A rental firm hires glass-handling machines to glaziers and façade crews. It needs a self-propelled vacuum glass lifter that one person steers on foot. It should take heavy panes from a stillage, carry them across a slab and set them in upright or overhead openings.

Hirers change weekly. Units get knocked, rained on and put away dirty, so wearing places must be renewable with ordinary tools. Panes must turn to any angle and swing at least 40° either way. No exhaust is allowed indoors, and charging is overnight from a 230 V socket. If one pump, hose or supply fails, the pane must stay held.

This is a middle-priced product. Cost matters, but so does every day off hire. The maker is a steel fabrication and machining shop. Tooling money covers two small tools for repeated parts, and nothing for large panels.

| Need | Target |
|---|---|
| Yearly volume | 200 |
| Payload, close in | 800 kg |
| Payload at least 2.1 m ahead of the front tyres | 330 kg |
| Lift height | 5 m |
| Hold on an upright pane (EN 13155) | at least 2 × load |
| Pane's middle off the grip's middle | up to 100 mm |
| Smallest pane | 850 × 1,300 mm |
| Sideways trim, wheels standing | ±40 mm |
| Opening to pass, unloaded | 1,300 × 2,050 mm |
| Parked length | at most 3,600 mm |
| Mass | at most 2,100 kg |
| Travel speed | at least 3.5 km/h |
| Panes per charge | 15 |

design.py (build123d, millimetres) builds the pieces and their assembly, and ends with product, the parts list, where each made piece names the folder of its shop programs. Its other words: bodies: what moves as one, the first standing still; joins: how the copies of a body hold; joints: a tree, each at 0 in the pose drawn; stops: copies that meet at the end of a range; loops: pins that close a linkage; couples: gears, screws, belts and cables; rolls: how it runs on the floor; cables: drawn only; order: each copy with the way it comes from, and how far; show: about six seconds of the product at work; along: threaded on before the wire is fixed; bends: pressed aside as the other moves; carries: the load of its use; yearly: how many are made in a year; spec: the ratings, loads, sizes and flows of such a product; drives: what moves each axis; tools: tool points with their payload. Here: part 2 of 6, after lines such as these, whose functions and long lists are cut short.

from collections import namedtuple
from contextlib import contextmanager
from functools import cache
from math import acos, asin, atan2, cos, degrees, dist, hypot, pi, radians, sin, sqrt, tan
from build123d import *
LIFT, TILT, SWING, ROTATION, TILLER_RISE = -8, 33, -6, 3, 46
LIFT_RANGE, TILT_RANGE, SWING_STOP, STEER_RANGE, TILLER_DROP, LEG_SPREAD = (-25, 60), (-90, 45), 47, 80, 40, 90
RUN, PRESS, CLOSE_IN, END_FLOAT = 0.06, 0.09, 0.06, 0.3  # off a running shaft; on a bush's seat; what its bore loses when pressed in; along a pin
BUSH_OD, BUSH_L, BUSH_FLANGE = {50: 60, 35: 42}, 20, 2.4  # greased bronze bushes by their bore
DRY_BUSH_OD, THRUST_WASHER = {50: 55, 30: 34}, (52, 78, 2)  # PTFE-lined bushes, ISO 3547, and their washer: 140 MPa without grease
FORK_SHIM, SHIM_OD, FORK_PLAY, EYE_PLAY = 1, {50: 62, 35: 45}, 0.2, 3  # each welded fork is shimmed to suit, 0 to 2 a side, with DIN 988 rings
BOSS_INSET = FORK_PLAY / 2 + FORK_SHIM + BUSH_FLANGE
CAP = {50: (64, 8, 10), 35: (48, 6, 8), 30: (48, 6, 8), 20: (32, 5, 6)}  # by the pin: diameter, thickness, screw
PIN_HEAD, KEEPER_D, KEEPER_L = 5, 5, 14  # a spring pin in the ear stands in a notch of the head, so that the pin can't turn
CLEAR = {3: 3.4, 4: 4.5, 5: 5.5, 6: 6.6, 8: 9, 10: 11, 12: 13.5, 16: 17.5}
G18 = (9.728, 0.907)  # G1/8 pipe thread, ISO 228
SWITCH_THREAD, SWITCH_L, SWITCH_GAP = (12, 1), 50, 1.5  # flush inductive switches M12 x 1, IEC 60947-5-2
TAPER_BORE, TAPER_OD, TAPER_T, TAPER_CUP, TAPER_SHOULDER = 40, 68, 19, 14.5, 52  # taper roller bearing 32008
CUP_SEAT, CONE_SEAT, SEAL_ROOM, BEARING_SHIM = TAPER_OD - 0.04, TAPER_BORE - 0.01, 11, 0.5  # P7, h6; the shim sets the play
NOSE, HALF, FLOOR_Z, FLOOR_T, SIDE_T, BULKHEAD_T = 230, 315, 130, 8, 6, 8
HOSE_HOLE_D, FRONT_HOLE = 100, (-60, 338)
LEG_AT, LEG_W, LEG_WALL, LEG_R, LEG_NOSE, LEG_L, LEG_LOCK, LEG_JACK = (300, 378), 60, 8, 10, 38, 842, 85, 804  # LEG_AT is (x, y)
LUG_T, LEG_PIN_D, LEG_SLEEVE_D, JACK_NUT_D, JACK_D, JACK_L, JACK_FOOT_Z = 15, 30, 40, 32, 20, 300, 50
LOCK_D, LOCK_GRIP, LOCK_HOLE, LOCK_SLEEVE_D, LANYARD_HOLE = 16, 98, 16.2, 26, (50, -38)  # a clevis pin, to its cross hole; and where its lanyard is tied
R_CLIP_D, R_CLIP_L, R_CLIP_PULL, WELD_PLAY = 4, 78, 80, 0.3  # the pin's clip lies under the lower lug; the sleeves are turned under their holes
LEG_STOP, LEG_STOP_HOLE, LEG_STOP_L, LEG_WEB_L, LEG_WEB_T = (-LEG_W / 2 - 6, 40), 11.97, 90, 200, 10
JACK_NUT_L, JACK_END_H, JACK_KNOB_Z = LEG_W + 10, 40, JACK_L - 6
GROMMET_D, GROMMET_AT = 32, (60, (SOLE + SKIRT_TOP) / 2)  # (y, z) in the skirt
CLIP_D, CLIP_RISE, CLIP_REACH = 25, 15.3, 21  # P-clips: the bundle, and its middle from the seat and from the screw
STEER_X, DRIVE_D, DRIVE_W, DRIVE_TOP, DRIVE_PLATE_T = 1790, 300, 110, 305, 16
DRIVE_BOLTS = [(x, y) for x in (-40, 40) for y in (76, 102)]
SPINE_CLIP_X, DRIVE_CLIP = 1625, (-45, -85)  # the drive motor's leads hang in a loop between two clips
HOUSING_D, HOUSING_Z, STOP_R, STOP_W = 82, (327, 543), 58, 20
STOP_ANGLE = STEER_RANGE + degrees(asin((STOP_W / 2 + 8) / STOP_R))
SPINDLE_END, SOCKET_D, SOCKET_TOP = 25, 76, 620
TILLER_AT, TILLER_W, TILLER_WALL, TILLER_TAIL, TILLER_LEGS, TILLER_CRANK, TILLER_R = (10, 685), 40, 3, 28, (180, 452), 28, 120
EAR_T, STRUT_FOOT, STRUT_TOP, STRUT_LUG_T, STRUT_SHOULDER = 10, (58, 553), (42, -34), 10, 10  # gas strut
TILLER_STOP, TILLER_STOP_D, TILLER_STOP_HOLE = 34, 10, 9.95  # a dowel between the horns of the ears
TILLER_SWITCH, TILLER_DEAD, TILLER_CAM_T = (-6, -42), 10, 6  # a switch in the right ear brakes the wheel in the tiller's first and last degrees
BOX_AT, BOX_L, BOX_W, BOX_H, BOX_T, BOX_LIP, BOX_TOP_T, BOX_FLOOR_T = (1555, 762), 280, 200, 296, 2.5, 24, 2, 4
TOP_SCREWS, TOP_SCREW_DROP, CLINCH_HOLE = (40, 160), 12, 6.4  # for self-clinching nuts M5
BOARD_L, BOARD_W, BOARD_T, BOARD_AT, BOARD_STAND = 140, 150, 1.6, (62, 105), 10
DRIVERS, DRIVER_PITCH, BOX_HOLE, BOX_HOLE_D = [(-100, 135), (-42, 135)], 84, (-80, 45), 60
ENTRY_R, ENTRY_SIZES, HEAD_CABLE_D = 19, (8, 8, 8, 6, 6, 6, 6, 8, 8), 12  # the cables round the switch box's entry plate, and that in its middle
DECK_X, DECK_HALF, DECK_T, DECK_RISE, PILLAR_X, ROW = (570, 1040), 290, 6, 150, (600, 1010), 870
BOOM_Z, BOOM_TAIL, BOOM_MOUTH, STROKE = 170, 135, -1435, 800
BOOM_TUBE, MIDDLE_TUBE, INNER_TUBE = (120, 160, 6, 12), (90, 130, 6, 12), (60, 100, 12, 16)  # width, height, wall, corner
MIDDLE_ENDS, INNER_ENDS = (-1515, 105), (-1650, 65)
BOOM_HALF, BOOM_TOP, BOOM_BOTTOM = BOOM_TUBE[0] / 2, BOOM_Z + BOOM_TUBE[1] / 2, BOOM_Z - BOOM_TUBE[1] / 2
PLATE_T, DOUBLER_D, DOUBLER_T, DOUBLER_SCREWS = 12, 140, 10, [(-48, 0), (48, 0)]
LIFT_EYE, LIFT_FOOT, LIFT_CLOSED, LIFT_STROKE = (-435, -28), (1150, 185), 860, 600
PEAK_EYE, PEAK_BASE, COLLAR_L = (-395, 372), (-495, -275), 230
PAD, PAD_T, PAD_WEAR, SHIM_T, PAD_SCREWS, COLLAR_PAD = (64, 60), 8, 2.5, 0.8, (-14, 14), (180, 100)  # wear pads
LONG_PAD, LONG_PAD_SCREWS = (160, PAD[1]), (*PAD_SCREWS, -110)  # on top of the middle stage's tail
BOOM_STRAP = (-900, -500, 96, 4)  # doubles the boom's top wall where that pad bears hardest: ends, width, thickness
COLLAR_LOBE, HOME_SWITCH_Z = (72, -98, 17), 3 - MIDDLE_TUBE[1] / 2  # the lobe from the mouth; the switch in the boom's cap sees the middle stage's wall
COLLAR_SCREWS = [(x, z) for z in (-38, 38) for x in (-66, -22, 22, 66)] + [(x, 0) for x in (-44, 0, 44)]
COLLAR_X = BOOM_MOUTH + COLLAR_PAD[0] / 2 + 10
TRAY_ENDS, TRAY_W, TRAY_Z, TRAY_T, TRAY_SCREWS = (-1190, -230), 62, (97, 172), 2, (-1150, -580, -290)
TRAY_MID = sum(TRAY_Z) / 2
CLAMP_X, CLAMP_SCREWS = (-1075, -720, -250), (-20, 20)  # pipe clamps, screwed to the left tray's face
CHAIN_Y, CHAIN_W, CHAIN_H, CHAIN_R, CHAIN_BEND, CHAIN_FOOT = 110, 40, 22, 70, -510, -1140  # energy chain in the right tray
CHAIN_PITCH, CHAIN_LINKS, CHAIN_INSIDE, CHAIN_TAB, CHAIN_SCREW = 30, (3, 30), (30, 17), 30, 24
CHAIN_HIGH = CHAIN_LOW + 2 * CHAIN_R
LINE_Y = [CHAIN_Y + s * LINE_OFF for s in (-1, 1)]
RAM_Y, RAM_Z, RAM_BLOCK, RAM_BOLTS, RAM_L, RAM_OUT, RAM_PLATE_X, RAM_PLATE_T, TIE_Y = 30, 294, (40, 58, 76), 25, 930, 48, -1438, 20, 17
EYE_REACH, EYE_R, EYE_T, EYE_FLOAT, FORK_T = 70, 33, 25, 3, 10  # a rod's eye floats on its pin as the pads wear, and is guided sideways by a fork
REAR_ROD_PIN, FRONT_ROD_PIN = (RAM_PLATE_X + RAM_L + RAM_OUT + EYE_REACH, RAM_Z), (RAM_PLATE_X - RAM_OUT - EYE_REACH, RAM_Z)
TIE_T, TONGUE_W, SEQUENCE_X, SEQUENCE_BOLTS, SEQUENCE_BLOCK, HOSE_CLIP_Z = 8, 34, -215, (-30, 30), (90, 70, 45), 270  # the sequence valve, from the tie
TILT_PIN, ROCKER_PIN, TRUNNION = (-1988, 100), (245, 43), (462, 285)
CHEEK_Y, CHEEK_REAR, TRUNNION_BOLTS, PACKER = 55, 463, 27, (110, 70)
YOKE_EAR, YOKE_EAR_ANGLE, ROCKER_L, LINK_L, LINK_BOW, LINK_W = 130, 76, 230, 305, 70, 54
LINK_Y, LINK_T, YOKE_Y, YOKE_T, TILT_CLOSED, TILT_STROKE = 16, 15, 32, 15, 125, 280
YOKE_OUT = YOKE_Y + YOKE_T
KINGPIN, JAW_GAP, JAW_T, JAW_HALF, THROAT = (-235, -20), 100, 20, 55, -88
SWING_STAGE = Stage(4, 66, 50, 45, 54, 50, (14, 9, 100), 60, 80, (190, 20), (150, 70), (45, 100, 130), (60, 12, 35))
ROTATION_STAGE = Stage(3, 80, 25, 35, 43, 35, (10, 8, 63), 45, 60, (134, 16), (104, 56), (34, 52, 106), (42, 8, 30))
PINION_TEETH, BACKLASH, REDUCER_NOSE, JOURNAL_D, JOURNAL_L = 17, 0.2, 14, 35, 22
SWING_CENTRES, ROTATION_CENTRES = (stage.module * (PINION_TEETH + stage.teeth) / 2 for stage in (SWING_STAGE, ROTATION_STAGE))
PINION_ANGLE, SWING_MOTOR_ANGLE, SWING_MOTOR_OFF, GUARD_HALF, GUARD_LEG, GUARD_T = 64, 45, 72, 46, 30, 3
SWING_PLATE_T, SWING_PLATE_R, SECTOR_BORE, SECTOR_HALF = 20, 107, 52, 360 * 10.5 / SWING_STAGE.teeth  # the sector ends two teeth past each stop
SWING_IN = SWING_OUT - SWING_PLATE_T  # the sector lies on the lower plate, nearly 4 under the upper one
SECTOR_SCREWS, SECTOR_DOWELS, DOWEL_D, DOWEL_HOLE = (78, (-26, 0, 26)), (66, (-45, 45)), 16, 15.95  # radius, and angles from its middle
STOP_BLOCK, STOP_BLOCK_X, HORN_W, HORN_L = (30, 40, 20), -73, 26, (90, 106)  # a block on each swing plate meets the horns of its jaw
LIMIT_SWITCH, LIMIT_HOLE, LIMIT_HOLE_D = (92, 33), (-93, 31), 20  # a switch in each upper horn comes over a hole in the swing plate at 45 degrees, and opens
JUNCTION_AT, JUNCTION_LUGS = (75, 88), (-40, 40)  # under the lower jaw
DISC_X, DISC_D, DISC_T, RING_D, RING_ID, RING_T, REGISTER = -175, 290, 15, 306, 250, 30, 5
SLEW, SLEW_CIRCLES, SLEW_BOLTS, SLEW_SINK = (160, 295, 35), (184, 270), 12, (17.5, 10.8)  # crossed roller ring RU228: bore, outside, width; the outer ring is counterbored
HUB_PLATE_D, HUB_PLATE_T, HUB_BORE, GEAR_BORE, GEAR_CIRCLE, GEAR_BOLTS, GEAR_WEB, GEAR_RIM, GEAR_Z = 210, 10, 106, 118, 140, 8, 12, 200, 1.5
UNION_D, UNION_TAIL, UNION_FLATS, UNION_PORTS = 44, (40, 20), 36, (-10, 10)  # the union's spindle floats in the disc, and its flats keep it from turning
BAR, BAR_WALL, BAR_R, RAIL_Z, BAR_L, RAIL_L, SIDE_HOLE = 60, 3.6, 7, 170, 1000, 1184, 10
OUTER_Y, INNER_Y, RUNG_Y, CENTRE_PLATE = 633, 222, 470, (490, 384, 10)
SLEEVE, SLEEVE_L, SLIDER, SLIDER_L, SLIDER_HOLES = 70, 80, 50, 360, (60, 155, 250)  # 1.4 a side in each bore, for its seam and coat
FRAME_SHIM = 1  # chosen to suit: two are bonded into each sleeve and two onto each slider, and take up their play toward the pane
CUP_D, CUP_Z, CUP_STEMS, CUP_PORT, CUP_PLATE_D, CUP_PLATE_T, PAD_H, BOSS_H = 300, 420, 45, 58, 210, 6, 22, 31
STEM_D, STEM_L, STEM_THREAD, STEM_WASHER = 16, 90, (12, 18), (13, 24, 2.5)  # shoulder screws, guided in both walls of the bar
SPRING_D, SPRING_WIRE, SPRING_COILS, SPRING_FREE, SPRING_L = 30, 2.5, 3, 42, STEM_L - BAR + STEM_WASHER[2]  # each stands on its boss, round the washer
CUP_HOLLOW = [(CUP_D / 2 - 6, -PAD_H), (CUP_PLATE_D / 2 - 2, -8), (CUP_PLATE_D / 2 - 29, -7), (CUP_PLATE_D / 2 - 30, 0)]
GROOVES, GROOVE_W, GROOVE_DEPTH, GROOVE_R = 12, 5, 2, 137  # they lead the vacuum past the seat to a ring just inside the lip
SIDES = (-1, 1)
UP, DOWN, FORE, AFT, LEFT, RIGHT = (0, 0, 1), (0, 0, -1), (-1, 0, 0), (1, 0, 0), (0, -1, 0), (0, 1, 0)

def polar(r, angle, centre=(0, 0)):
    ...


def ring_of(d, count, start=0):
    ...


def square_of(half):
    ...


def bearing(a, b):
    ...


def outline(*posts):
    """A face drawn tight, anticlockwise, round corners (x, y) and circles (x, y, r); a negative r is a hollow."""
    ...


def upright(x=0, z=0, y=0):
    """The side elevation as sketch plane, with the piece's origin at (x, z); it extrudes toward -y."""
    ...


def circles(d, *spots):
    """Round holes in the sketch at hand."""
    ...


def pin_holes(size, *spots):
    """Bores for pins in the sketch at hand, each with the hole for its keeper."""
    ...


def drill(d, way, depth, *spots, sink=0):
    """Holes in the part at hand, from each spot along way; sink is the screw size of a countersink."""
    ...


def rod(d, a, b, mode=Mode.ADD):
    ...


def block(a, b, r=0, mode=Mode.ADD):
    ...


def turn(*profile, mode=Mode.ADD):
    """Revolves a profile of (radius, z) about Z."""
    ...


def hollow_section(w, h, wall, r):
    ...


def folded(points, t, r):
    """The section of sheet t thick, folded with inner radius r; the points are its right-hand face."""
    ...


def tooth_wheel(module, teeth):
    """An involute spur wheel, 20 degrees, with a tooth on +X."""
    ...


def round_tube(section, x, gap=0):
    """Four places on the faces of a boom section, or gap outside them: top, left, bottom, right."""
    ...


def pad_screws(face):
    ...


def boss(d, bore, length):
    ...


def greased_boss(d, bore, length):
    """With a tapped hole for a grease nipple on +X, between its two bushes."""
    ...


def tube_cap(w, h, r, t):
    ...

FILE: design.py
def make_leg():
    with BuildPart() as p:
        extrude(Plane.YZ.offset(-LEG_NOSE) * hollow_section(LEG_W, LEG_W, LEG_WALL, LEG_R), amount=LEG_NOSE + LEG_L)
        for x, d in ((0, LEG_SLEEVE_D), (LEG_LOCK, LOCK_SLEEVE_D), (LEG_JACK, JACK_NUT_D)):
            drill(d, DOWN, LEG_W, (x, 0, LEG_W / 2))
    return p.part


def make_leg_sleeve():
    return boss(LEG_SLEEVE_D - WELD_PLAY, LEG_PIN_D, LEG_W + 1.6)


def make_lock_sleeve():  # welded into both flanges, it makes good what its hole takes
    return boss(LOCK_SLEEVE_D - WELD_PLAY, LOCK_D + 0.5, LEG_W)


def make_jack_nut():
    return boss(JACK_NUT_D - WELD_PLAY, JACK_D, JACK_NUT_L)


def make_leg_cap():
    return tube_cap(LEG_W - 3, LEG_W - 3, LEG_R - 1, 4)


def make_jack_foot():
    with BuildPart() as p:
        turn((0, 0), (34, 0), (35, 1), (35, 10), (18, 22), (18, JACK_END_H - 1), (17, JACK_END_H), (0, JACK_END_H))
        drill(JACK_D, DOWN, 36, (0, 0, JACK_END_H))
    return p.part


def make_jack_knob():
    with BuildPart() as p:
        turn((0, 0), (16, 0), (17, 1), (17, 14), (32, 18), (32, JACK_END_H - 4), (28, JACK_END_H), (0, JACK_END_H))
        drill(JACK_D, UP, 36, (0, 0, 0))
    return p.part


# ======================================================================== Steering and tiller

SPINDLE_SEAT = HOUSING_Z[0] + SEAL_ROOM - DRIVE_TOP, HOUSING_Z[1] - SEAL_ROOM - 1 - DRIVE_TOP


def make_spindle():
    r, collar, end = CONE_SEAT / 2, TAPER_SHOULDER / 2, SPINDLE_END / 2 - 0.02
    (shoulder, step), top = SPINDLE_SEAT, SOCKET_TOP - BEARING_SHIM - DRIVE_TOP
    with BuildPart() as p:
        turn((0, 5), (collar - 1, 5), (collar, 6), (collar, shoulder), (r, shoulder), (r, step - 1), (r - 1, step), (end, step), (end, top - 1), (end - 1, top), (0, top))
        drill(CAP[20][2], DOWN, 20, (0, 0, top))
        with BuildSketch(Plane.YZ.offset(SPINDLE_END / 2 - 4)), Locations((0, top - 45)):
            SlotOverall(40, 8, rotation=90)  # parallel key 8 x 7, DIN 6885
        extrude(amount=5, mode=Mode.SUBTRACT)
    return p.part


def make_drive_plate():
    with BuildPart() as p:
        with BuildSketch():
            add(outline((0, 0, STOP_R + 16), (50, 105, 14), (-50, 105, 14)))
            add(outline((0, 0, 40), (DRIVE_CLIP[0] - 10, DRIVE_CLIP[1] - CLIP_REACH - 10), (DRIVE_CLIP[0] + 14, DRIVE_CLIP[1] - CLIP_REACH - 10)))
            circles(6, (DRIVE_CLIP[0], DRIVE_CLIP[1] - CLIP_REACH))
            circles(TAPER_SHOULDER + 0.4, (0, 0))
            circles(CLEAR[10], *DRIVE_BOLTS)
            circles(10, *[polar(STOP_R, 180 + s * STOP_ANGLE) for s in SIDES])
        extrude(amount=DRIVE_PLATE_T)
    return p.part


def make_tiller_socket():
    r, bore, height = SOCKET_D / 2, SPINDLE_END / 2, SOCKET_TOP - HOUSING_Z[1] + SEAL_ROOM
    with BuildPart() as p:
        turn((bore + 0.5, 0), (TAPER_SHOULDER / 2 - 1, 0), (TAPER_SHOULDER / 2, 2), (TAPER_SHOULDER / 2, SEAL_ROOM + 2), (r - 1, SEAL_ROOM + 2), (r, SEAL_ROOM + 3), (r, height - 1), (r - 1, height), (bore + 0.5, height), (bore, height - 0.5), (bore, 0.5))
        block((0, -4, 0), (bore + 3.3, 4, height), mode=Mode.SUBTRACT)
    return p.part


def make_tiller_ear():
    dowel, rim, horn = degrees(asin(TILLER_STOP_D / 2 / TILLER_STOP)), TILLER_STOP - 7, TILLER_STOP + 8
    low, high, foot = TILLER_RISE - TILLER_DROP - dowel, TILLER_RISE + dowel, SOCKET_TOP - TILLER_AT[1]
    with BuildPart() as p:
        with BuildSketch(upright()):
            add(outline((-19 - TILLER_AT[0], foot), (19 - TILLER_AT[0], foot), polar(horn, low - 20), polar(horn, low), (0, 0), polar(horn, high), polar(horn, high + 25), (0, 0, rim - 2)))
            Circle(rim)
            circles(20, (0, 0))
            circles(SWITCH_THREAD[0], TILLER_SWITCH)
        extrude(amount=EAR_T / 2, both=True)
    return p.part


def make_tiller_cam():  # it lies before the switch while the tiller is in its driving range
    start, reach = bearing((0, 0), TILLER_SWITCH) - TILLER_RISE, hypot(*TILLER_SWITCH) + 8
    first, last = start + TILLER_DEAD, start + TILLER_DROP - TILLER_DEAD
    with BuildPart() as p:
        with BuildSketch(upright()):
            add(outline((2 - TILLER_TAIL, -TILLER_W / 2), polar(reach - 14, first), polar(reach, first), polar(reach, (first + last) / 2), polar(reach, last), polar(reach - 14, last), (-2, -TILLER_W / 2)))
        extrude(amount=TILLER_CAM_T / 2, both=True)
    return p.part


def strut_lug(reach):
    with BuildPart() as p:
        with BuildSketch(upright()):
            add(outline((0, 0, 8), (reach, -8), (reach, 18)))
            circles(6, (0, 0))
        extrude(amount=STRUT_LUG_T / 2, both=True)
    return p.part


def make_lower_strut_lug():
    return strut_lug(STRUT_FOOT[0] - SOCKET_D / 2)


def make_upper_strut_lug():
    return strut_lug(-STRUT_TOP[1] - TILLER_W / 2)


TILLER_END = polar(TILLER_LEGS[1], TILLER_CRANK, (TILLER_LEGS[0], 0))


def make_tiller():
    with BuildPart() as p:
        with BuildLine(upright()):
            FilletPolyline((-TILLER_TAIL, 0), (TILLER_LEGS[0], 0), TILLER_END, radius=TILLER_R)
        with BuildSketch(Plane.YZ.offset(-TILLER_TAIL)):
            add(hollow_section(TILLER_W, TILLER_W, TILLER_WALL, 5))
        sweep()
        drill(20, RIGHT, TILLER_W, (0, -TILLER_W / 2, 0))
        drill(TILLER_STOP_HOLE, RIGHT, TILLER_W, (TILLER_STOP, -TILLER_W / 2, 0))
        x, z = polar(-25, TILLER_CRANK, TILLER_END)
        drill(CLEAR[8], RIGHT, TILLER_WALL, (x, -TILLER_W / 2, z))
    return p.part


# ======================================================================== Boom and telescope

BOOM_PADS, MIDDLE_PADS = BOOM_MOUTH + PAD[0] / 2, MIDDLE_ENDS[0] + PAD[0] / 2
MIDDLE_TAIL_PADS, INNER_TAIL_PADS = MIDDLE_ENDS[1] - 5 - PAD[0] / 2, INNER_ENDS[1] - 5 - PAD[0] / 2


def boom_section(section, ends, mouth_pads=None, tail_pads=None):
    with BuildPart() as p:
        extrude(Plane.YZ.offset(ends[0]) * hollow_section(*section), amount=ends[1] - ends[0])
        for x, d in ((mouth_pads, CLEAR[6]), (tail_pads, 6)):
            for face in round_tube(section, x) if x else []:
                drill(d, -face.z_dir, section[2], *pad_screws(face))
    return p.part


def make_boom_tube():
    with BuildPart() as p:
        add(boom_section(BOOM_TUBE, (BOOM_MOUTH, BOOM_TAIL)))
        for face in round_tube(BOOM_TUBE, BOOM_PADS)[::2]:
            drill(CLEAR[6], -face.z_dir, BOOM_TUBE[2], *pad_screws(face))
        drill(CLEAR[6], RIGHT, BOOM_TUBE[0], *[(COLLAR_X + x, -BOOM_HALF, z) for x, z in COLLAR_SCREWS])
    return p.part


def make_middle_tube():
    with BuildPart() as p:
        add(boom_section(MIDDLE_TUBE, MIDDLE_ENDS, MIDDLE_PADS, MIDDLE_TAIL_PADS))
        drill(6, DOWN, MIDDLE_TUBE[2], (MIDDLE_TAIL_PADS + LONG_PAD_SCREWS[-1], 0, MIDDLE_TUBE[1] / 2))
    return p.part


def make_inner_tube():
    return boom_section(INNER_TUBE, INNER_ENDS, tail_pads=INNER_TAIL_PADS)


def make_boom_cap():
    with BuildPart() as p:
        add(tube_cap(BOOM_TUBE[1] - 6, BOOM_TUBE[0] - 6, 9, BOOM_TUBE[2]))
        drill(SWITCH_THREAD[0], UP, BOOM_TUBE[2], (HOME_SWITCH_Z, 0, 0))
    return p.part


def make_boom_strap():
    front, rear, width, t = BOOM_STRAP
    return tube_cap(rear - front, width, 30, t)


def make_boom_side_plate():
    with BuildPart() as p:
        with BuildSketch(upright()):
            add(outline((BOOM_TAIL - 8, 190), (-610, 190), (-610, BOOM_BOTTOM + 14), (-590, 52, -42), (*LIFT_EYE, 46), (-300, 15, -40), (-165, 10, -45), (0, 0, 105), (BOOM_TAIL - 8, BOOM_BOTTOM)))
            circles(50, (0, 0))
            pin_holes(35, LIFT_EYE)
            circles(8, *DOUBLER_SCREWS)
            circles(6, *[(x, TRAY_MID) for x in TRAY_SCREWS[1:]])
        extrude(amount=PLATE_T / 2, both=True)
    return p.part


def make_pivot_doubler():
    with BuildPart() as p:
        with BuildSketch(upright()):
            Circle(DOUBLER_D / 2)
            circles(CLEAR[8], *DOUBLER_SCREWS)
            pin_holes(50, (0, 0))
        extrude(amount=DOUBLER_T / 2, both=True)
    return p.part


def make_peak_lug():
    (front, rear), foot = PEAK_BASE, BOOM_TOP - 36
    with BuildPart() as p:
        with BuildSketch(upright(*PEAK_EYE)):
            add(outline((front, foot), (rear, foot), (rear, foot + 22), (rear - 5, foot + 72, -45), (*PEAK_EYE, 45), (front + 15, RAM_Z + 35, 15)))
            circles(40, PEAK_EYE)
            pin_holes(35, REAR_ROD_PIN)
        extrude(amount=PLATE_T / 2, both=True)
    return p.part


def rod_slot(y, depth):
    with Locations((y, -depth)):
        RectangleRounded(EYE_T + 2, 100, 5, align=(Align.CENTER, Align.MIN), mode=Mode.SUBTRACT)


def make_rear_fork():
    with BuildPart() as p:
        with BuildSketch(Plane.YZ):
            add(outline((-BOOM_HALF, BOOM_TOP - RAM_Z), (8, BOOM_TOP - RAM_Z), (-2, 20), (-BOOM_HALF, 20)))
            rod_slot(-RAM_Y, EYE_R - 1)
        extrude(amount=FORK_T)
    return p.part


def make_front_fork():
    low = BOOM_Z + INNER_TUBE[1] / 2 - RAM_Z
    with BuildPart() as p:
        with BuildSketch(Plane.YZ):
            add(outline((-CHEEK_Y, low), (CHEEK_Y, low), (CHEEK_Y, 16), (-CHEEK_Y, 16)))
            rod_slot(RAM_Y, RAM_BOLTS + 10)
            circles(18, (-RAM_Y, -RAM_BOLTS))  # a driver reaches the barrels' screws through slot and hole
        extrude(amount=-FORK_T)
    return p.part


def make_rod_eye():
    with BuildPart() as p:
        with BuildSketch(upright()):
            add(outline((0, 0, EYE_R), (-EYE_REACH, 20), (-EYE_REACH, -20)))
            SlotCenterToCenter(2 * EYE_FLOAT, 35.4, rotation=90, mode=Mode.SUBTRACT)
        extrude(amount=EYE_T / 2, both=True)
        drill(16, AFT, 36, (-EYE_REACH, 0, 0))
    return p.part


def make_collar_side():
    mouth, low, (x, z, r) = BOOM_MOUTH - COLLAR_X, -BOOM_TUBE[1] / 2, COLLAR_LOBE
    with BuildPart() as p:
        with BuildSketch(upright()):
            add(outline((mouth, low), (mouth + x - 2 * r, low), (mouth + x, z, r), (mouth + x + 2 * r, low), (mouth + COLLAR_L, low), (mouth + COLLAR_L - 12, 54, 12), (mouth, 66)))
            circles(CLEAR[6], *COLLAR_SCREWS)
            circles(10, (mouth + x, z))
        extrude(amount=PLATE_T / 2, both=True)
    return p.part


def collar_foot(length, width):
    with BuildPart() as p:
        with BuildSketch():
            with Locations(((length - PAD[0]) / 2, 0)):
                Rectangle(length, width)
            circles(CLEAR[6], *[(x, 0) for x in PAD_SCREWS])
        extrude(amount=-PLATE_T)
    return p.part


def make_boom_collar_foot():
    return collar_foot(120, 2 * BOOM_HALF - WELD_PLAY)


def make_middle_collar_foot():
    return collar_foot(RAM_PLATE_X - MIDDLE_ENDS[0], 2 * RAM_PLATE_HALF)


def make_tray_pad():
    with BuildPart() as p:
        with BuildSketch(upright()):
            RectangleRounded(50, 44, 6)
            circles(6, (0, 0))
        extrude(amount=PLATE_T / 2, both=True)
    return p.part


def tray():
    half = (TRAY_Z[1] - TRAY_Z[0]) / 2
    with BuildPart() as p:
        with BuildSketch(Plane.YZ):
            add(folded([(0, 10), (0, -half), (TRAY_W, -half), (TRAY_W, half)], TRAY_T, 2))
        extrude(amount=TRAY_ENDS[1] - TRAY_ENDS[0])
        drill(CLEAR[6], RIGHT, TRAY_T, *[(x - TRAY_ENDS[0], 0, 0) for x in TRAY_SCREWS])
        drill(12, LEFT, TRAY_T, *[(x - TRAY_ENDS[0], TRAY_W, 0) for x in TRAY_SCREWS])
    return p.part


def make_tray_right():
    with BuildPart() as p:
        add(tray())
        drill(CLEAR[6], UP, TRAY_T, *[(CHAIN_FOOT + 10 - TRAY_ENDS[0], y - BOOM_HALF - PLATE_T, TRAY_Z[0] - TRAY_MID) for y in LINE_Y])
    return p.part


def make_tray_left():
    with BuildPart() as p:
        add(mirror(tray(), Plane.XZ, mode=Mode.PRIVATE))
        drill(CLEAR[6], RIGHT, TRAY_T, *[(x - TRAY_ENDS[0], -TRAY_W, z) for x in CLAMP_X for z in CLAMP_SCREWS])
    return p.part


RAM_SCREWS = [(a * RAM_Y, b * RAM_BOLTS) for a in SIDES for b in SIDES]
RAM_TOP, RAM_PLATE_HALF = RAM_BLOCK[2] / 2, 64


def make_ram_plate():
    half, seat = RAM_PLATE_HALF, BOOM_Z - RAM_Z
    with BuildPart() as p:
        with BuildSketch(Plane.YZ):
            add(outline((-half, seat - MIDDLE_TUBE[1] / 2), (half, seat - MIDDLE_TUBE[1] / 2), (half - 12, RAM_TOP - 10, 12), (12 - half, RAM_TOP - 10, 12)))
            with Locations((half - 10, CHAIN_HIGH - 10 - RAM_Z)):  # an ear for the energy chain and the vacuum lines
                RectangleRounded(CHAIN_Y + CHAIN_W / 2 + 15 - half, 56, 5, align=(Align.MIN, Align.CENTER))
            circles(G18[0], *[(y, CHAIN_HIGH - RAM_Z) for y in LINE_Y])
            circles(6, *[(y, CHAIN_HIGH - CHAIN_SCREW - RAM_Z) for y in LINE_Y])
            with Locations((0, seat - 20)):
                RectangleRounded(MIDDLE_TUBE[0] + 0.4, MIDDLE_TUBE[1] + 40.2, MIDDLE_TUBE[3], mode=Mode.SUBTRACT)
            circles(CLEAR[10], *RAM_SCREWS)
            circles(32, (RAM_Y, 0))
        extrude(amount=-RAM_PLATE_T)
        drill(6, RIGHT, 16, (-RAM_PLATE_T / 2, -half, HOSE_CLIP_Z - CLIP_REACH - RAM_Z))
    return p.part


def make_ram_tie():
    with BuildPart() as p:
        with BuildSketch():
            RectangleRounded(RAM_BLOCK[0], 2 * RAM_Y + RAM_BLOCK[1], 4)
            RectangleRounded(SEQUENCE_BLOCK[0] / 2 - SEQUENCE_X, TONGUE_W, 4, align=(Align.MAX, Align.CENTER))
            circles(CLEAR[8], *[(0, s * (RAM_Y + TIE_Y)) for s in SIDES])
            circles(6, *[(SEQUENCE_X + x, 0) for x in SEQUENCE_BOLTS])
        extrude(amount=TIE_T)
    return p.part


def pad(size, t, d, spots, middle=0):
    with BuildPart() as p:
        with BuildSketch():
            with Locations((middle, 0)):
                RectangleRounded(*size, 4)
            circles(d, *spots)
        extrude(amount=-t)
    return p.part


def make_mouth_pad():
    return pad(PAD, PAD_T, 7, [(x, 0) for x in PAD_SCREWS])  # for M6 heat-set inserts


def tail_pad(size, screws):
    with BuildPart() as p:
        add(pad(size, PAD_T, CLEAR[6], [(x, 0) for x in screws], (PAD[0] - size[0]) / 2))
        for x in screws:  # the heads lie under the wearing face
            add(Solid.make_cone(6.78 + PAD_WEAR, CLEAR[6] / 2, 6.78 + PAD_WEAR - CLEAR[6] / 2, Plane((x, 0, 0), z_dir=DOWN)), mode=Mode.SUBTRACT)
    return p.part


def make_tail_pad():
    return tail_pad(PAD, PAD_SCREWS)


def make_long_pad():
    return tail_pad(LONG_PAD, LONG_PAD_SCREWS)


def make_long_shim():
    return pad(LONG_PAD, SHIM_T, CLEAR[6], [(x, 0) for x in LONG_PAD_SCREWS], (PAD[0] - LONG_PAD[0]) / 2)


def make_pad_shim():
    return pad(PAD, SHIM_T, CLEAR[6], [(x, 0) for x in PAD_SCREWS])


def make_collar_pad():
    return pad(COLLAR_PAD, PAD_T, 7, COLLAR_SCREWS)  # for M6 heat-set inserts


def make_collar_shim():
    return pad(COLLAR_PAD, SHIM_T, CLEAR[6], COLLAR_SCREWS)


# ======================================================================== Tilt linkage and yoke

def make_packer():
    with BuildPart() as p:
        with BuildSketch(upright()):
            RectangleRounded(*PACKER, 12)
        extrude(amount=(CHEEK_Y - INNER_TUBE[0] / 2) / 2, both=True)
    return p.part


def make_cheek():
    with BuildPart() as p:
        with BuildSketch(upright()):
            add(outline((0, 0, 47), (CHEEK_REAR, -25), (CHEEK_REAR, 195), (*TRUNNION, 52)))
            pin_holes(35, (0, 0), ROCKER_PIN, (FRONT_ROD_PIN[0] - TILT_PIN[0], FRONT_ROD_PIN[1] - TILT_PIN[1]))
            circles(30, TRUNNION)
            circles(8, *[polar(TRUNNION_BOLTS, 45 + 90 * k, TRUNNION) for k in range(4)])
        extrude(amount=PLATE_T / 2, both=True)
    return p.part


def make_trunnion_pin():
    r, flange, length = (30 - RUN) / 2, TRUNNION_BOLTS + 10, PLATE_T + 26
    with BuildPart() as p:
        turn((0, -length), (r - 1, -length), (r, 1 - length), (r, 0), (flange, 0), (flange, 7), (flange - 1, 8), (0, 8))
        drill(CLEAR[8], DOWN, 8, *[(x, y, 8) for x, y in ring_of(2 * TRUNNION_BOLTS, 4, 45)])
    return p.part


def make_pivot_boss():
    return greased_boss(62, BUSH_OD[35], 2 * (CHEEK_Y - BOSS_INSET))


def make_rocker_plate():
    with BuildPart() as p:
        with BuildSketch(upright()):
            add(outline((0, 0, 46), (ROCKER_L, 0, 32)))
            circles(62.4, (0, 0))
            pin_holes(30, (ROCKER_L, 0))
        extrude(amount=YOKE_T / 2, both=True)
    return p.part


def make_curved_link():
    with BuildPart() as p:
        with BuildSketch(upright()):
            SlotArc(Edge.make_three_point_arc((0, 0), (LINK_L / 2, LINK_BOW), (LINK_L, 0)), LINK_W)
            with Locations((0, 0), (LINK_L, 0)):
                Circle(32)
            circles(DRY_BUSH_OD[30], (0, 0), (LINK_L, 0))
        extrude(amount=LINK_T / 2, both=True)
    return p.part


def make_link_spacer():
    with BuildPart() as p:
        with BuildSketch(upright()):
            Circle(15)
        extrude(amount=LINK_Y, both=True)
    return p.part


EAR = polar(YOKE_EAR, 180 - YOKE_EAR_ANGLE)
JAW_TOP, JAW_BOTTOM = KINGPIN[1] + JAW_GAP / 2 + JAW_T, KINGPIN[1] - JAW_GAP / 2 - JAW_T
SWING_PINION = polar(SWING_CENTRES, PINION_ANGLE)


def make_yoke_plate():
    tip = KINGPIN[0] + 10
    with BuildPart() as p:
        with BuildSketch(upright()):
            add(outline((tip, JAW_BOTTOM), (tip, JAW_BOTTOM - 14), (-20, -70, 40), (0, 0, 47), (*EAR, 32), (-105, 115, -30), (tip, JAW_TOP + 20), (tip, JAW_TOP), (THROAT, JAW_TOP), (THROAT, JAW_BOTTOM)))
            circles(62.4, (0, 0))
            pin_holes(30, EAR)
        extrude(amount=YOKE_T / 2, both=True)
    return p.part


def horn(side, along, across):
    """A spot of a jaw, along and across the stop block as this stands at that side's end of the swing."""
    heading = 180 + side * SWING_STOP
    return polar(across, heading + side * 90, polar(along, heading))


def jaw_outline(reach, lobe):
    rear, face = THROAT - KINGPIN[0], STOP_BLOCK[1] / 2
    return outline(horn(-1, reach, face + HORN_W), horn(-1, reach, face), (face / sin(radians(SWING_STOP)), 0), horn(1, reach, face), horn(1, reach, face + HORN_W),
                   (JAW_HALF, -JAW_HALF), (rear, -JAW_HALF), (rear, YOKE_OUT + 1), (*SWING_PINION, lobe))


def make_lower_jaw():
    with BuildPart() as p:
        with BuildSketch():
            add(jaw_outline(HORN_L[0], GUARD_HALF + 22))
            Circle(JAW_HALF)
            circles(50, (0, 0))
            circles(BUSH_OD[JOURNAL_D], SWING_PINION)
            circles(6, *[(JUNCTION_AT[0] + x, JUNCTION_AT[1]) for x in JUNCTION_LUGS])
        extrude(amount=JAW_T)
    return p.part


def make_upper_jaw():
    half, size, _ = SWING_STAGE.screws
    with BuildPart() as p:
        with BuildSketch():
            add(jaw_outline(HORN_L[1], SWING_STAGE.flange[0] / 2 + 3))
            Circle(JAW_HALF)
            pin_holes(50, (0, 0))
            circles(SWING_STAGE.pilot, SWING_PINION)
            circles(size, *[polar(half * sqrt(2), SWING_MOTOR_ANGLE + 45 + 90 * k, SWING_PINION) for k in range(4)])
            circles(SWITCH_THREAD[0], *[horn(s, *LIMIT_SWITCH) for s in SIDES])
        extrude(amount=JAW_T)
    return p.part


def make_pinion_guard():  # its legs end just outside the sector's teeth
    with BuildPart() as p:
        with BuildSketch():
            add(folded([(-GUARD_LEG, -GUARD_HALF), (GUARD_HALF, -GUARD_HALF), (GUARD_HALF, GUARD_HALF), (-GUARD_LEG, GUARD_HALF)], GUARD_T, GUARD_T))
        extrude(amount=JAW_GAP)
    return p.part


# ======================================================================== Swing and rotation

def on_sector(pattern, middle=0):
    return [polar(pattern[0], middle + angle) for angle in pattern[1]]


def swing_plate(*patterns):
    with BuildPart() as p:
        with BuildSketch():
            add(outline((0, 0, SWING_PLATE_R), (DISC_X, SWING_PLATE_R), (DISC_X, -SWING_PLATE_R)))
            circles(DRY_BUSH_OD[50], (0, 0))
            for d, spots in patterns:
                circles(d, *spots)
        extrude(amount=SWING_PLATE_T)
    return p.part


def make_upper_swing_plate():  # the heads of the sector's screws stand in it
    return swing_plate((20, on_sector(SECTOR_SCREWS, PINION_ANGLE)), (LIMIT_HOLE_D, [(LIMIT_HOLE[0], s * LIMIT_HOLE[1]) for s in SIDES]))


def make_lower_swing_plate():
    return swing_plate((12, on_sector(SECTOR_SCREWS, PINION_ANGLE)), (DOWEL_HOLE, on_sector(SECTOR_DOWELS, PINION_ANGLE)))


def make_stop_block():  # welded along its two long sides, clear of the horns
    with BuildPart() as p:
        Box(*STOP_BLOCK)
    return p.part


def tip_d(module, teeth):
    return module * (teeth + 2)


def sector_blank():
    with BuildPart() as p:
        with BuildSketch():
            Circle(tip_d(*SWING_STAGE[:2]) / 2)
            add(outline((0, 0, 42), polar(110, -SECTOR_HALF), polar(400, -SECTOR_HALF), (400, 0), polar(400, SECTOR_HALF), polar(110, SECTOR_HALF)), mode=Mode.INTERSECT)
            circles(SECTOR_BORE, (0, 0))
            circles(CLEAR[12], *on_sector(SECTOR_SCREWS))
            circles(DOWEL_D, *on_sector(SECTOR_DOWELS))
        extrude(amount=SWING_STAGE.width)
    return p.part


def make_swing_sector():
    with BuildPart() as p:
        add(sector_blank())
        extrude(tooth_wheel(*SWING_STAGE[:2]), amount=SWING_STAGE.width, dir=UP, mode=Mode.INTERSECT)
    return p.part


# A pinion is cut on its shaft, with its teeth from z = 0. The heights of the shoulder for the gear motor's hollow shaft, and of that of an outer journal:
SWING_SHOULDERS = SWING_IN + JAW_GAP / 2 + JAW_T - REDUCER_NOSE - 0.5, SWING_IN - JAW_GAP / 2 + BUSH_FLANGE + END_FLOAT

ROTATION_SHOULDERS = (GEAR_Z + ROTATION_STAGE.width + DISC_T - REDUCER_NOSE - 0.5,)
SEAT_PLAY = 0.02


def hollow_length(stage):
    return REDUCER_NOSE + stage.box[2] + 1


def key_depth(stage):
    """Of the seat in the shaft, and of the way in the hub, DIN 6885."""
    return stage.key[1] / 2 + 1, stage.key[1] / 2 - 0.7


def pinion_blank(stage, shoulder, foot=None):
    tip, collar, r, journal = tip_d(stage.module, PINION_TEETH) / 2, stage.collar / 2, (stage.shaft - SEAT_PLAY) / 2, (JOURNAL_D - RUN) / 2
    top, screw = shoulder + hollow_length(stage) - 1, CAP[stage.cap][2]
    end = [(0, foot - JOURNAL_L), (journal - 1, foot - JOURNAL_L), (journal, foot - JOURNAL_L + 1), (journal, foot), (collar, foot), (collar, 0)] if foot else [(0, 0)]
    with BuildPart() as p:
        turn(*end, (tip, 0), (tip, stage.width), (collar, stage.width), (collar, shoulder), (r, shoulder), (r, top - 1), (r - 1, top), (0, top))
        drill(screw, DOWN, 3 * screw + 2, (0, 0, top))
    return p.part


def pinion(stage, shoulder, foot=None):
    w, h, length = stage.key
    with BuildPart() as p:
        add(pinion_blank(stage, shoulder, foot))
        extrude(Plane.XY.offset(-100) * tooth_wheel(stage.module, PINION_TEETH), amount=400, dir=UP, mode=Mode.INTERSECT)
        with BuildSketch(Plane.YZ.offset(stage.shaft / 2 - key_depth(stage)[0])), Locations((0, shoulder + 6 + length / 2)):
            SlotOverall(length, w, rotation=90)
        extrude(amount=h, mode=Mode.SUBTRACT)
    return p.part


def make_swing_pinion():
    return pinion(SWING_STAGE, *SWING_SHOULDERS)


def make_rotation_pinion():
    return pinion(ROTATION_STAGE, *ROTATION_SHOULDERS)


# The rotator's round pieces have their z toward the cups, and their x downward.
INNER_BOLTS, OUTER_BOLTS = (ring_of(circle, SLEW_BOLTS, 180 / SLEW_BOLTS) for circle in SLEW_CIRCLES)
REGISTER_D, POCKET = SLEW[1] + 0.2, (ROTATION_STAGE.pilot, RING_T - 2)  # the seat of the slewing ring; the pinion's pocket


def make_rotator_disc():
    half, size, _ = ROTATION_STAGE.screws
    with BuildPart() as p:
        with BuildSketch():
            Circle(DISC_D / 2)
            add(outline((0, 0, 100), (ROTATION_CENTRES, 0, ROTATION_STAGE.flange[0] / 2 + 3)))
            with BuildSketch(mode=Mode.SUBTRACT):
                Circle(UNION_TAIL[0] / 2 + 0.5)
                Rectangle(UNION_FLATS + 1, 2 * UNION_TAIL[0], mode=Mode.INTERSECT)
            circles(ROTATION_STAGE.pilot, (ROTATION_CENTRES, 0))
            circles(size, *[(ROTATION_CENTRES + x, y) for x, y in square_of(half)])
        extrude(amount=DISC_T)
    return p.part


def ring_blank():
    with BuildPart() as p:
        with BuildSketch():
            add(outline((0, 0, RING_D / 2), (ROTATION_CENTRES, 0, POCKET[0] / 2 + 8)))
            circles(RING_ID, (0, 0))
            circles(10, *OUTER_BOLTS)
        extrude(amount=RING_T + REGISTER)
    return p.part


def make_rotator_ring():
    with BuildPart() as p:
        add(ring_blank())
        drill(REGISTER_D, UP, REGISTER, (0, 0, RING_T))
        drill(POCKET[0], UP, POCKET[1], (ROTATION_CENTRES, 0, 0))
    return p.part


def make_rotator_hub():
    flange, body, pilot, bore = HUB_PLATE_D / 2, SLEW[0] / 2 - 0.02, GEAR_BORE / 2 - 0.02, HUB_BORE / 2
    seat = GEAR_Z + ROTATION_STAGE.width - RING_T - SLEW[2]
    with BuildPart() as p:
        turn((bore, seat - 10), (pilot - 1, seat - 10), (pilot, seat - 9), (pilot, seat), (body - 1, seat), (body, seat + 1), (body, 0), (flange, 0),
             (flange, HUB_PLATE_T - 1), (flange - 1, HUB_PLATE_T), (bore, HUB_PLATE_T))
        drill(CLEAR[10], UP, HUB_PLATE_T, *[(x, y, 0) for x, y in INNER_BOLTS])
        drill(10, UP, 28, *[(x, y, seat) for x, y in ring_of(GEAR_CIRCLE, GEAR_BOLTS)])
    return p.part


def gear_blank():
    tip, bore, width = tip_d(*ROTATION_STAGE[:2]) / 2, GEAR_BORE / 2, ROTATION_STAGE.width
    web = width - GEAR_WEB
    with BuildPart() as p:
        turn((GEAR_RIM / 2, 0), (tip, 0), (tip, width), (bore + 1, width), (bore, width - 1), (bore, web + 1), (bore + 1, web), (GEAR_RIM / 2, web))
        drill(CLEAR[10], UP, GEAR_WEB, *[(x, y, web) for x, y in ring_of(GEAR_CIRCLE, GEAR_BOLTS)])
    return p.part


def make_rotator_gear():
    with BuildPart() as p:
        add(gear_blank())
        extrude(tooth_wheel(*ROTATION_STAGE[:2]), amount=ROTATION_STAGE.width, dir=UP, mode=Mode.INTERSECT)
    return p.part


# ======================================================================== Cup frame

def make_centre_plate():
    with BuildPart() as p:
        with BuildSketch():
            RectangleRounded(CENTRE_PLATE[1], CENTRE_PLATE[0], 8)
            circles(UNION_D + 2, (0, 0))
            circles(6, *ring_of(80, 2))
            circles(CLEAR[10], *INNER_BOLTS)
        extrude(amount=CENTRE_PLATE[2])
    return p.part


def frame_tube(side, z0, z1, bolts=(), cups=(), across=()):
    """Square tube along Z, with holes through it along X for bolts and the stems of cups, and along Y beside each stem and where else they are asked."""
    stems = [z + s * CUP_STEMS for z in cups for s in SIDES]
    with BuildPart() as p:
        extrude(Plane.XY.offset(z0) * hollow_section(side, side, BAR_WALL, BAR_R), amount=z1 - z0)
        drill(12.5, AFT, side, *[(-side / 2, 0, z) for z in bolts])
        drill(STEM_D + 0.25, AFT, side, *[(-side / 2, 0, z) for z in stems])
        drill(SIDE_HOLE, RIGHT, side, *[(0, -side / 2, z) for z in (*stems, *across)])
    return p.part


SLIDER_BOLT = OUTER_Y - SLEEVE / 2 - SLIDER_HOLES[0]


def make_frame_rail():
    return frame_tube(BAR, -RAIL_L / 2, RAIL_L / 2, bolts=(-SLIDER_BOLT, SLIDER_BOLT))


def make_rung():
    return frame_tube(BAR, BAR / 2 - RAIL_Z, RAIL_Z - BAR / 2, across=[0])


def make_cup_arm():
    return frame_tube(BAR, 0, (BAR_L - BAR) / 2 - RAIL_Z, cups=[CUP_Z - RAIL_Z - BAR / 2])


def make_crossbar():
    return frame_tube(BAR, -BAR_L / 2, BAR_L / 2, bolts=(-RAIL_Z, RAIL_Z), cups=(-CUP_Z, CUP_Z), across=[0])


def make_sleeve():
    return frame_tube(SLEEVE, -SLEEVE_L / 2, SLEEVE_L / 2, bolts=[0])


def make_sleeve_shim():
    return pad((SLEEVE_L, SLEEVE - 2 * BAR_R - 2), FRAME_SHIM, 12.5, [(0, 0)])


def make_slider():
    return frame_tube(SLIDER, 0, SLIDER_L, bolts=SLIDER_HOLES)


def make_slider_shim():
    return pad((SLIDER_L - 20, SLIDER - 2 * BAR_R), FRAME_SHIM, 12.5, [(x, 0) for x in SLIDER_HOLES], SLIDER_L / 2)


# A cup has its z away from the pane, and its x along the crossbar.
def cup_plate_casting():
    r, t = CUP_PLATE_D / 2, CUP_PLATE_T
    with BuildPart() as p:
        Cone(r, r - 0.5, t, align=(Align.CENTER, Align.CENTER, Align.MIN))
        with Locations((-CUP_STEMS, 0), (CUP_STEMS, 0), (0, CUP_PORT)):
            Cone(16.5, SPRING_D / 2, BOSS_H, align=(Align.CENTER, Align.CENTER, Align.MIN))
        with BuildSketch(Plane.XY.offset(t)), Locations(*[Rot(0, 0, a) * Pos(r / 2 + 7, 0) for a in range(30, 360, 30) if a not in (90, 180)]):
            SlotOverall(r - 30, 6)
        extrude(amount=9, taper=3)
        fillet([e for e in p.edges().filter_by_position(Axis.Z, t - 0.01, t + 0.01) if e.length < 2 * r], 1.5)
    return p.part


def make_cup_plate():
    with BuildPart() as p:
        add(cup_plate_casting())
        drill(STEM_THREAD[0], DOWN, 26, *[(s * CUP_STEMS, 0, BOSS_H) for s in SIDES])
        drill(G18[0], DOWN, BOSS_H, (0, CUP_PORT, BOSS_H))
    return p.part


def cup_core():
    """What is hollow under a pad: its cone, its seat, and the grooves in both."""
    (lip, low), (rim, high), *seat = CUP_HOLLOW
    cone = lambda r, rise: (r, high + (low - high) * (r - rim) / (lip - rim) + rise)
    with BuildPart() as p:
        turn((0, -PAD_H), CUP_HOLLOW[0], cone(GROOVE_R + 1, 0), cone(GROOVE_R, GROOVE_DEPTH), cone(GROOVE_R - GROOVE_W, GROOVE_DEPTH), cone(GROOVE_R - GROOVE_W - 1, 0), (rim, high), *seat, (0, 0))
        groove = outline((70, -PAD_H + 2), (GROOVE_R - 3, -PAD_H + 2), cone(GROOVE_R - 3, GROOVE_DEPTH - 0.3), cone(rim, GROOVE_DEPTH), (70, high + GROOVE_DEPTH + 1))
        for k in range(GROOVES):
            extrude(Rot(0, 0, 360 * k / GROOVES) * Plane.XZ.location * groove, amount=GROOVE_W / 2, both=True)
    return p.part


def make_cup_pad():
    lip, seat = CUP_D / 2, CUP_PLATE_D / 2
    with BuildPart() as p:
        turn((0, -PAD_H), (lip, -PAD_H), (lip - 0.5, 2.5 - PAD_H), (seat + 4, -2), (seat - 3, 0), (0, 0))
        add(cup_core(), mode=Mode.SUBTRACT)
    return p.part


def make_cup_spring():
    with BuildPart() as p:
        with BuildSketch():
            Circle(SPRING_D / 2)
            circles(SPRING_D - 2 * SPRING_WIRE, (0, 0))
        extrude(amount=SPRING_L)
    return p.part


# ======================================================================== Standard parts

# By the thread: head diameter, head height, key
SOCKET_HEAD = {3: (5.5, 3, 2.5), 4: (7, 4, 3), 6: (10, 6, 5), 8: (13, 8, 6), 10: (16, 10, 8), 12: (18, 12, 10), 16: (24, 16, 14)}
BUTTON_HEAD = {5: (9.5, 2.75, 3), 6: (10.5, 3.3, 4), 8: (14, 4.4, 5)}
SUNK_KEY, HEXAGON = {6: 4, 8: 5, 10: 6, 12: 8}, {10: (16, 6.4), 12: (18, 7.5)}


def hexagon(flats, z0, z1, mode=Mode.ADD):
    extrude(Plane.XY.offset(z0) * outline(*ring_of(flats / cos(pi / 6), 6)), amount=z1 - z0, dir=UP, mode=mode)


def shank(d, length):
    return (0, -length), (d / 2 - 0.5, -length), (d / 2, 0.5 - length)


@cache
def make_screw(name):
    """A screw by its standard's name, such as ISO4762 M8x20."""
    standard, size = name.split(" M")
    d, length = map(int, size.split("x"))
    with BuildPart() as p:
        if standard == "ISO4762":
            head, high, key = SOCKET_HEAD[d]
            turn(*shank(d, length), (d / 2, 0), (head / 2, 0), (head / 2, 0.9 * high), (head / 2 - 0.1 * high, high), (0, high))
            hexagon(key, high / 2, high, Mode.SUBTRACT)
        elif standard == "ISO7380":
            head, high, key = BUTTON_HEAD[d]
            turn(*shank(d, length), (d / 2, 0), (head / 2, 0), (head / 2, 0.15 * high), (0.4 * head, 0.7 * high), (0.27 * head, high), (0, high))
            hexagon(key, high / 3, high, Mode.SUBTRACT)
        elif standard == "ISO10642":
            turn(*shank(d, length), (d / 2, -0.62 * d), (1.12 * d, 0), (0, 0))
            hexagon(SUNK_KEY[d], -0.4 * d, 0, Mode.SUBTRACT)
        elif standard == "ISO4017":
            turn(*shank(d, length), (d / 2, 0), (0, 0))
            hexagon(HEXAGON[d][0], 0, HEXAGON[d][1])
        else:  # set screw or threaded rod
            turn(*shank(d, length), (d / 2, 0), (0, 0))
            if standard == "ISO4026":
                hexagon(d / 2, -d / 2, 0, Mode.SUBTRACT)
    return p.part


def dowel(d, length):
    with BuildPart() as p:
        turn((0, 0), (d / 2 - 0.4, 0), (d / 2, 1.5), (d / 2, length - 1.5), (d / 2 - 0.4, length), (0, length))
    return p.part


def make_leg_stop():
    return dowel(12, LEG_STOP_L)


def make_tiller_stop():
    return dowel(TILLER_STOP_D, 60)


def make_sector_dowel():
    return dowel(DOWEL_D, 2 * SWING_PLATE_T)


def make_pin_keeper():
    r = KEEPER_D / 2
    with BuildPart() as p:
        turn((r - 1, -KEEPER_L), (r - 0.3, -KEEPER_L), (r, 1 - KEEPER_L), (r, -1), (r - 0.3, 0), (r - 1, 0))
        block((-0.3, -r, -KEEPER_L), (0.3, 0, 0), mode=Mode.SUBTRACT)
    return p.part


def make_lock_pin():
    """With its ring laid down."""
    r, end = LOCK_D / 2 - 0.03, -LOCK_GRIP - 12
    with BuildPart() as p:
        turn((0, end), (r - 2.4, end), (r, end + 2.4), (r, 0), (11, 0), (11, 4), (0, 4))
        block((-3.5, -7, 4), (3.5, 7, 16))
        drill(R_CLIP_D + 0.5, RIGHT, LOCK_D, (0, -LOCK_D / 2, -LOCK_GRIP))
        with Locations((0, -18.7, 12.6)):
            Torus(18.7, 1.3)
    return p.part


def make_lock_clip():  # its straight leg goes through the pin along X, and the other is sprung round it
    grip, eye, bow, y = (LOCK_D + R_CLIP_D) / 2 - 0.2, 2.4 * R_CLIP_D, 2 * R_CLIP_D, 3.2 * R_CLIP_D
    x = sqrt((grip + bow) ** 2 - y ** 2)
    back, f, g = -x - sqrt((bow + eye) ** 2 - (y - eye) ** 2), eye / (eye + bow), grip / (grip + bow)
    tip = R_CLIP_L + back - eye - R_CLIP_D / 2
    with BuildPart() as p:
        with BuildLine():
            wire = Line((tip, 0), (back, 0))
            for end in ((back - f * (x + back), eye + f * (y - eye)), (-g * x, g * y), (g * x, g * y), polar(bow, -40, (x, y))):
                wire = TangentArc(wire @ 1, end, tangent=wire % 1)
        with BuildSketch(Plane.YZ.offset(tip)):
            Circle(R_CLIP_D / 2)
        sweep()
    return p.part


def washer(bore, outside, t):
    with BuildPart() as p:
        turn((bore / 2, 0), (outside / 2, 0), (outside / 2, t), (bore / 2, t))
    return p.part


def make_large_shim():
    return washer(50.1, SHIM_OD[50], FORK_SHIM)


def make_medium_shim():
    return washer(35.1, SHIM_OD[35], FORK_SHIM)


def make_thrust_washer():
    return washer(*THRUST_WASHER)


def make_stem_washer():
    return washer(*STEM_WASHER)


def dry_bush(bore, length):
    r, seat = bore / 2, DRY_BUSH_OD[bore] / 2
    with BuildPart() as p:
        turn((r + 0.3, 0), (seat - 0.4, 0), (seat, 1), (seat, length - 1), (seat - 0.4, length), (r + 0.3, length), (r, length - 0.3), (r, 0.3))
    return p.part


def make_kingpin_bush():
    return dry_bush(50, SWING_PLATE_T)


def make_link_bush():
    return dry_bush(30, LINK_T)


def lock_nut(d, flats, body, height):
    with BuildPart() as p:
        hexagon(flats, 0, body)
        rod(flats - 1, (0, 0, body), (0, 0, height))
        drill(d, UP, height, (0, 0, 0))
    return p.part


def make_lock_nut():
    return lock_nut(10, 16, 8.4, 11.4)


def make_block_nut():
    return lock_nut(6, 10, 5.2, 7)


def make_clinch_nut():
    with BuildPart() as p:
        turn((2.5, -0.9), (CLINCH_HOLE / 2, -0.9), (CLINCH_HOLE / 2, 0), (4.35, 0), (4.35, 2), (2.5, 2))
    return p.part


def make_bearing_shim():
    return washer(10.1, 16, BEARING_SHIM)


def make_grease_nipple():
    with BuildPart() as p:
        turn((0, -5.5), (3, -5.5), (3, 0), (2.5, 3), (2.4, 6), (3.25, 8), (2.2, 10.5), (0, 10.5))
        hexagon(7, 0, 3)
    return p.part


def shoulder_screw(d, length, thread, thread_l, head, high):
    with BuildPart() as p:
        turn(*shank(thread, length + thread_l), (thread / 2, -length), (d / 2, -length), (d / 2, 0), (head / 2, 0), (head / 2, high), (0, high))
        hexagon(d / 2, high / 3, high, Mode.SUBTRACT)
    return p.part


def make_cup_stem():
    return shoulder_screw(STEM_D, STEM_L, *STEM_THREAD, 24, 11)


def make_strut_screw():
    return shoulder_screw(8, STRUT_SHOULDER, 6, 11, 13, 5.5)


def make_rail_bolt():
    return shoulder_screw(12, BAR, 10, 16, 18, 8)


def make_sleeve_bolt():
    return shoulder_screw(12, SLEEVE, 10, 16, 18, 8)


def spacer(flats, length, thread, stud):
    with BuildPart() as p:
        hexagon(flats, 0, length)
        rod(thread, (0, 0, -stud), (0, 0, 0))
        drill(thread, DOWN, 2.5 * thread, (0, 0, length))
    return p.part


def make_deck_pillar():
    return spacer(17, DECK_RISE, 8, 14)


def make_board_spacer():
    return spacer(5.5, BOARD_STAND, 3, 5)


def key(w, h, length):
    with BuildPart() as p:
        with BuildSketch(Plane.YZ):
            SlotOverall(length, w, rotation=90)
        extrude(amount=h)
    return p.part


def make_spindle_key():
    return key(8, 7, 40)


def make_swing_key():
    return key(*SWING_STAGE.key)


def make_rotation_key():
    return key(*ROTATION_STAGE.key)


def make_bearing_cup():
    with BuildPart() as p:
        turn((28.3, 0), (TAPER_OD / 2 - 1, 0), (TAPER_OD / 2, 1), (TAPER_OD / 2, TAPER_CUP), (31.9, TAPER_CUP))
    return p.part


def make_bearing_cone():
    r = TAPER_BORE / 2
    with BuildPart() as p:
        turn((r, 0), (23.5, 0), (23.5, 2), (28.75, 2), (31.85, TAPER_CUP), (30, 16.5), (27, 16.5), (27, TAPER_T), (r + 1, TAPER_T), (r, TAPER_T - 1))
    return p.part


def make_hub_seal():
    lip, seat = TAPER_SHOULDER / 2 - 0.3, TAPER_OD / 2 + 0.1
    with BuildPart() as p:
        turn((lip + 1, 0), (seat, 0), (seat, 8), (seat - 1.5, 8), (seat - 1.5, 2), (lip + 3, 2), (lip + 3, 7), (lip, 6))
    return p.part


def make_tube_plug():
    spigot = BAR - 2 * BAR_WALL + 0.1
    with BuildPart() as p:
        with BuildSketch():
            RectangleRounded(BAR, BAR, BAR_R)
        extrude(amount=3)
        extrude(hollow_section(spigot, spigot, 2, BAR_R - BAR_WALL), amount=-14)
    return p.part


def make_pad_insert():
    with BuildPart() as p:
        turn((3, 0), (3, -6), (3.5, -6), (3.5, 0))
    return p.part


def grommet(hole, wall, bore):
    r, groove = bore / 2, hole / 2
    with BuildPart() as p:
        turn((r, 3), (groove + 3, 3), (groove + 3, 0), (groove, 0), (groove, -wall), (groove + 1, -wall), (groove - 1, -wall - 4), (r, -wall - 4))
    return p.part


def make_grommet():
    return grommet(GROMMET_D, SIDE_T, CLIP_D)


def make_bulkhead_grommet():
    return grommet(GROMMET_D, BULKHEAD_T, CLIP_D)


def make_hose_grommet():
    return grommet(HOSE_HOLE_D, BULKHEAD_T, HOSE_HOLE_D - 8)


def make_box_grommet():
    return grommet(BOX_HOLE_D, BOX_FLOOR_T, BOX_HOLE_D - 8)


ENTRIES = [(*polar(ENTRY_R, 360 * k / len(ENTRY_SIZES)), d) for k, d in enumerate(ENTRY_SIZES)] + [(0, 0, HEAD_CABLE_D)]
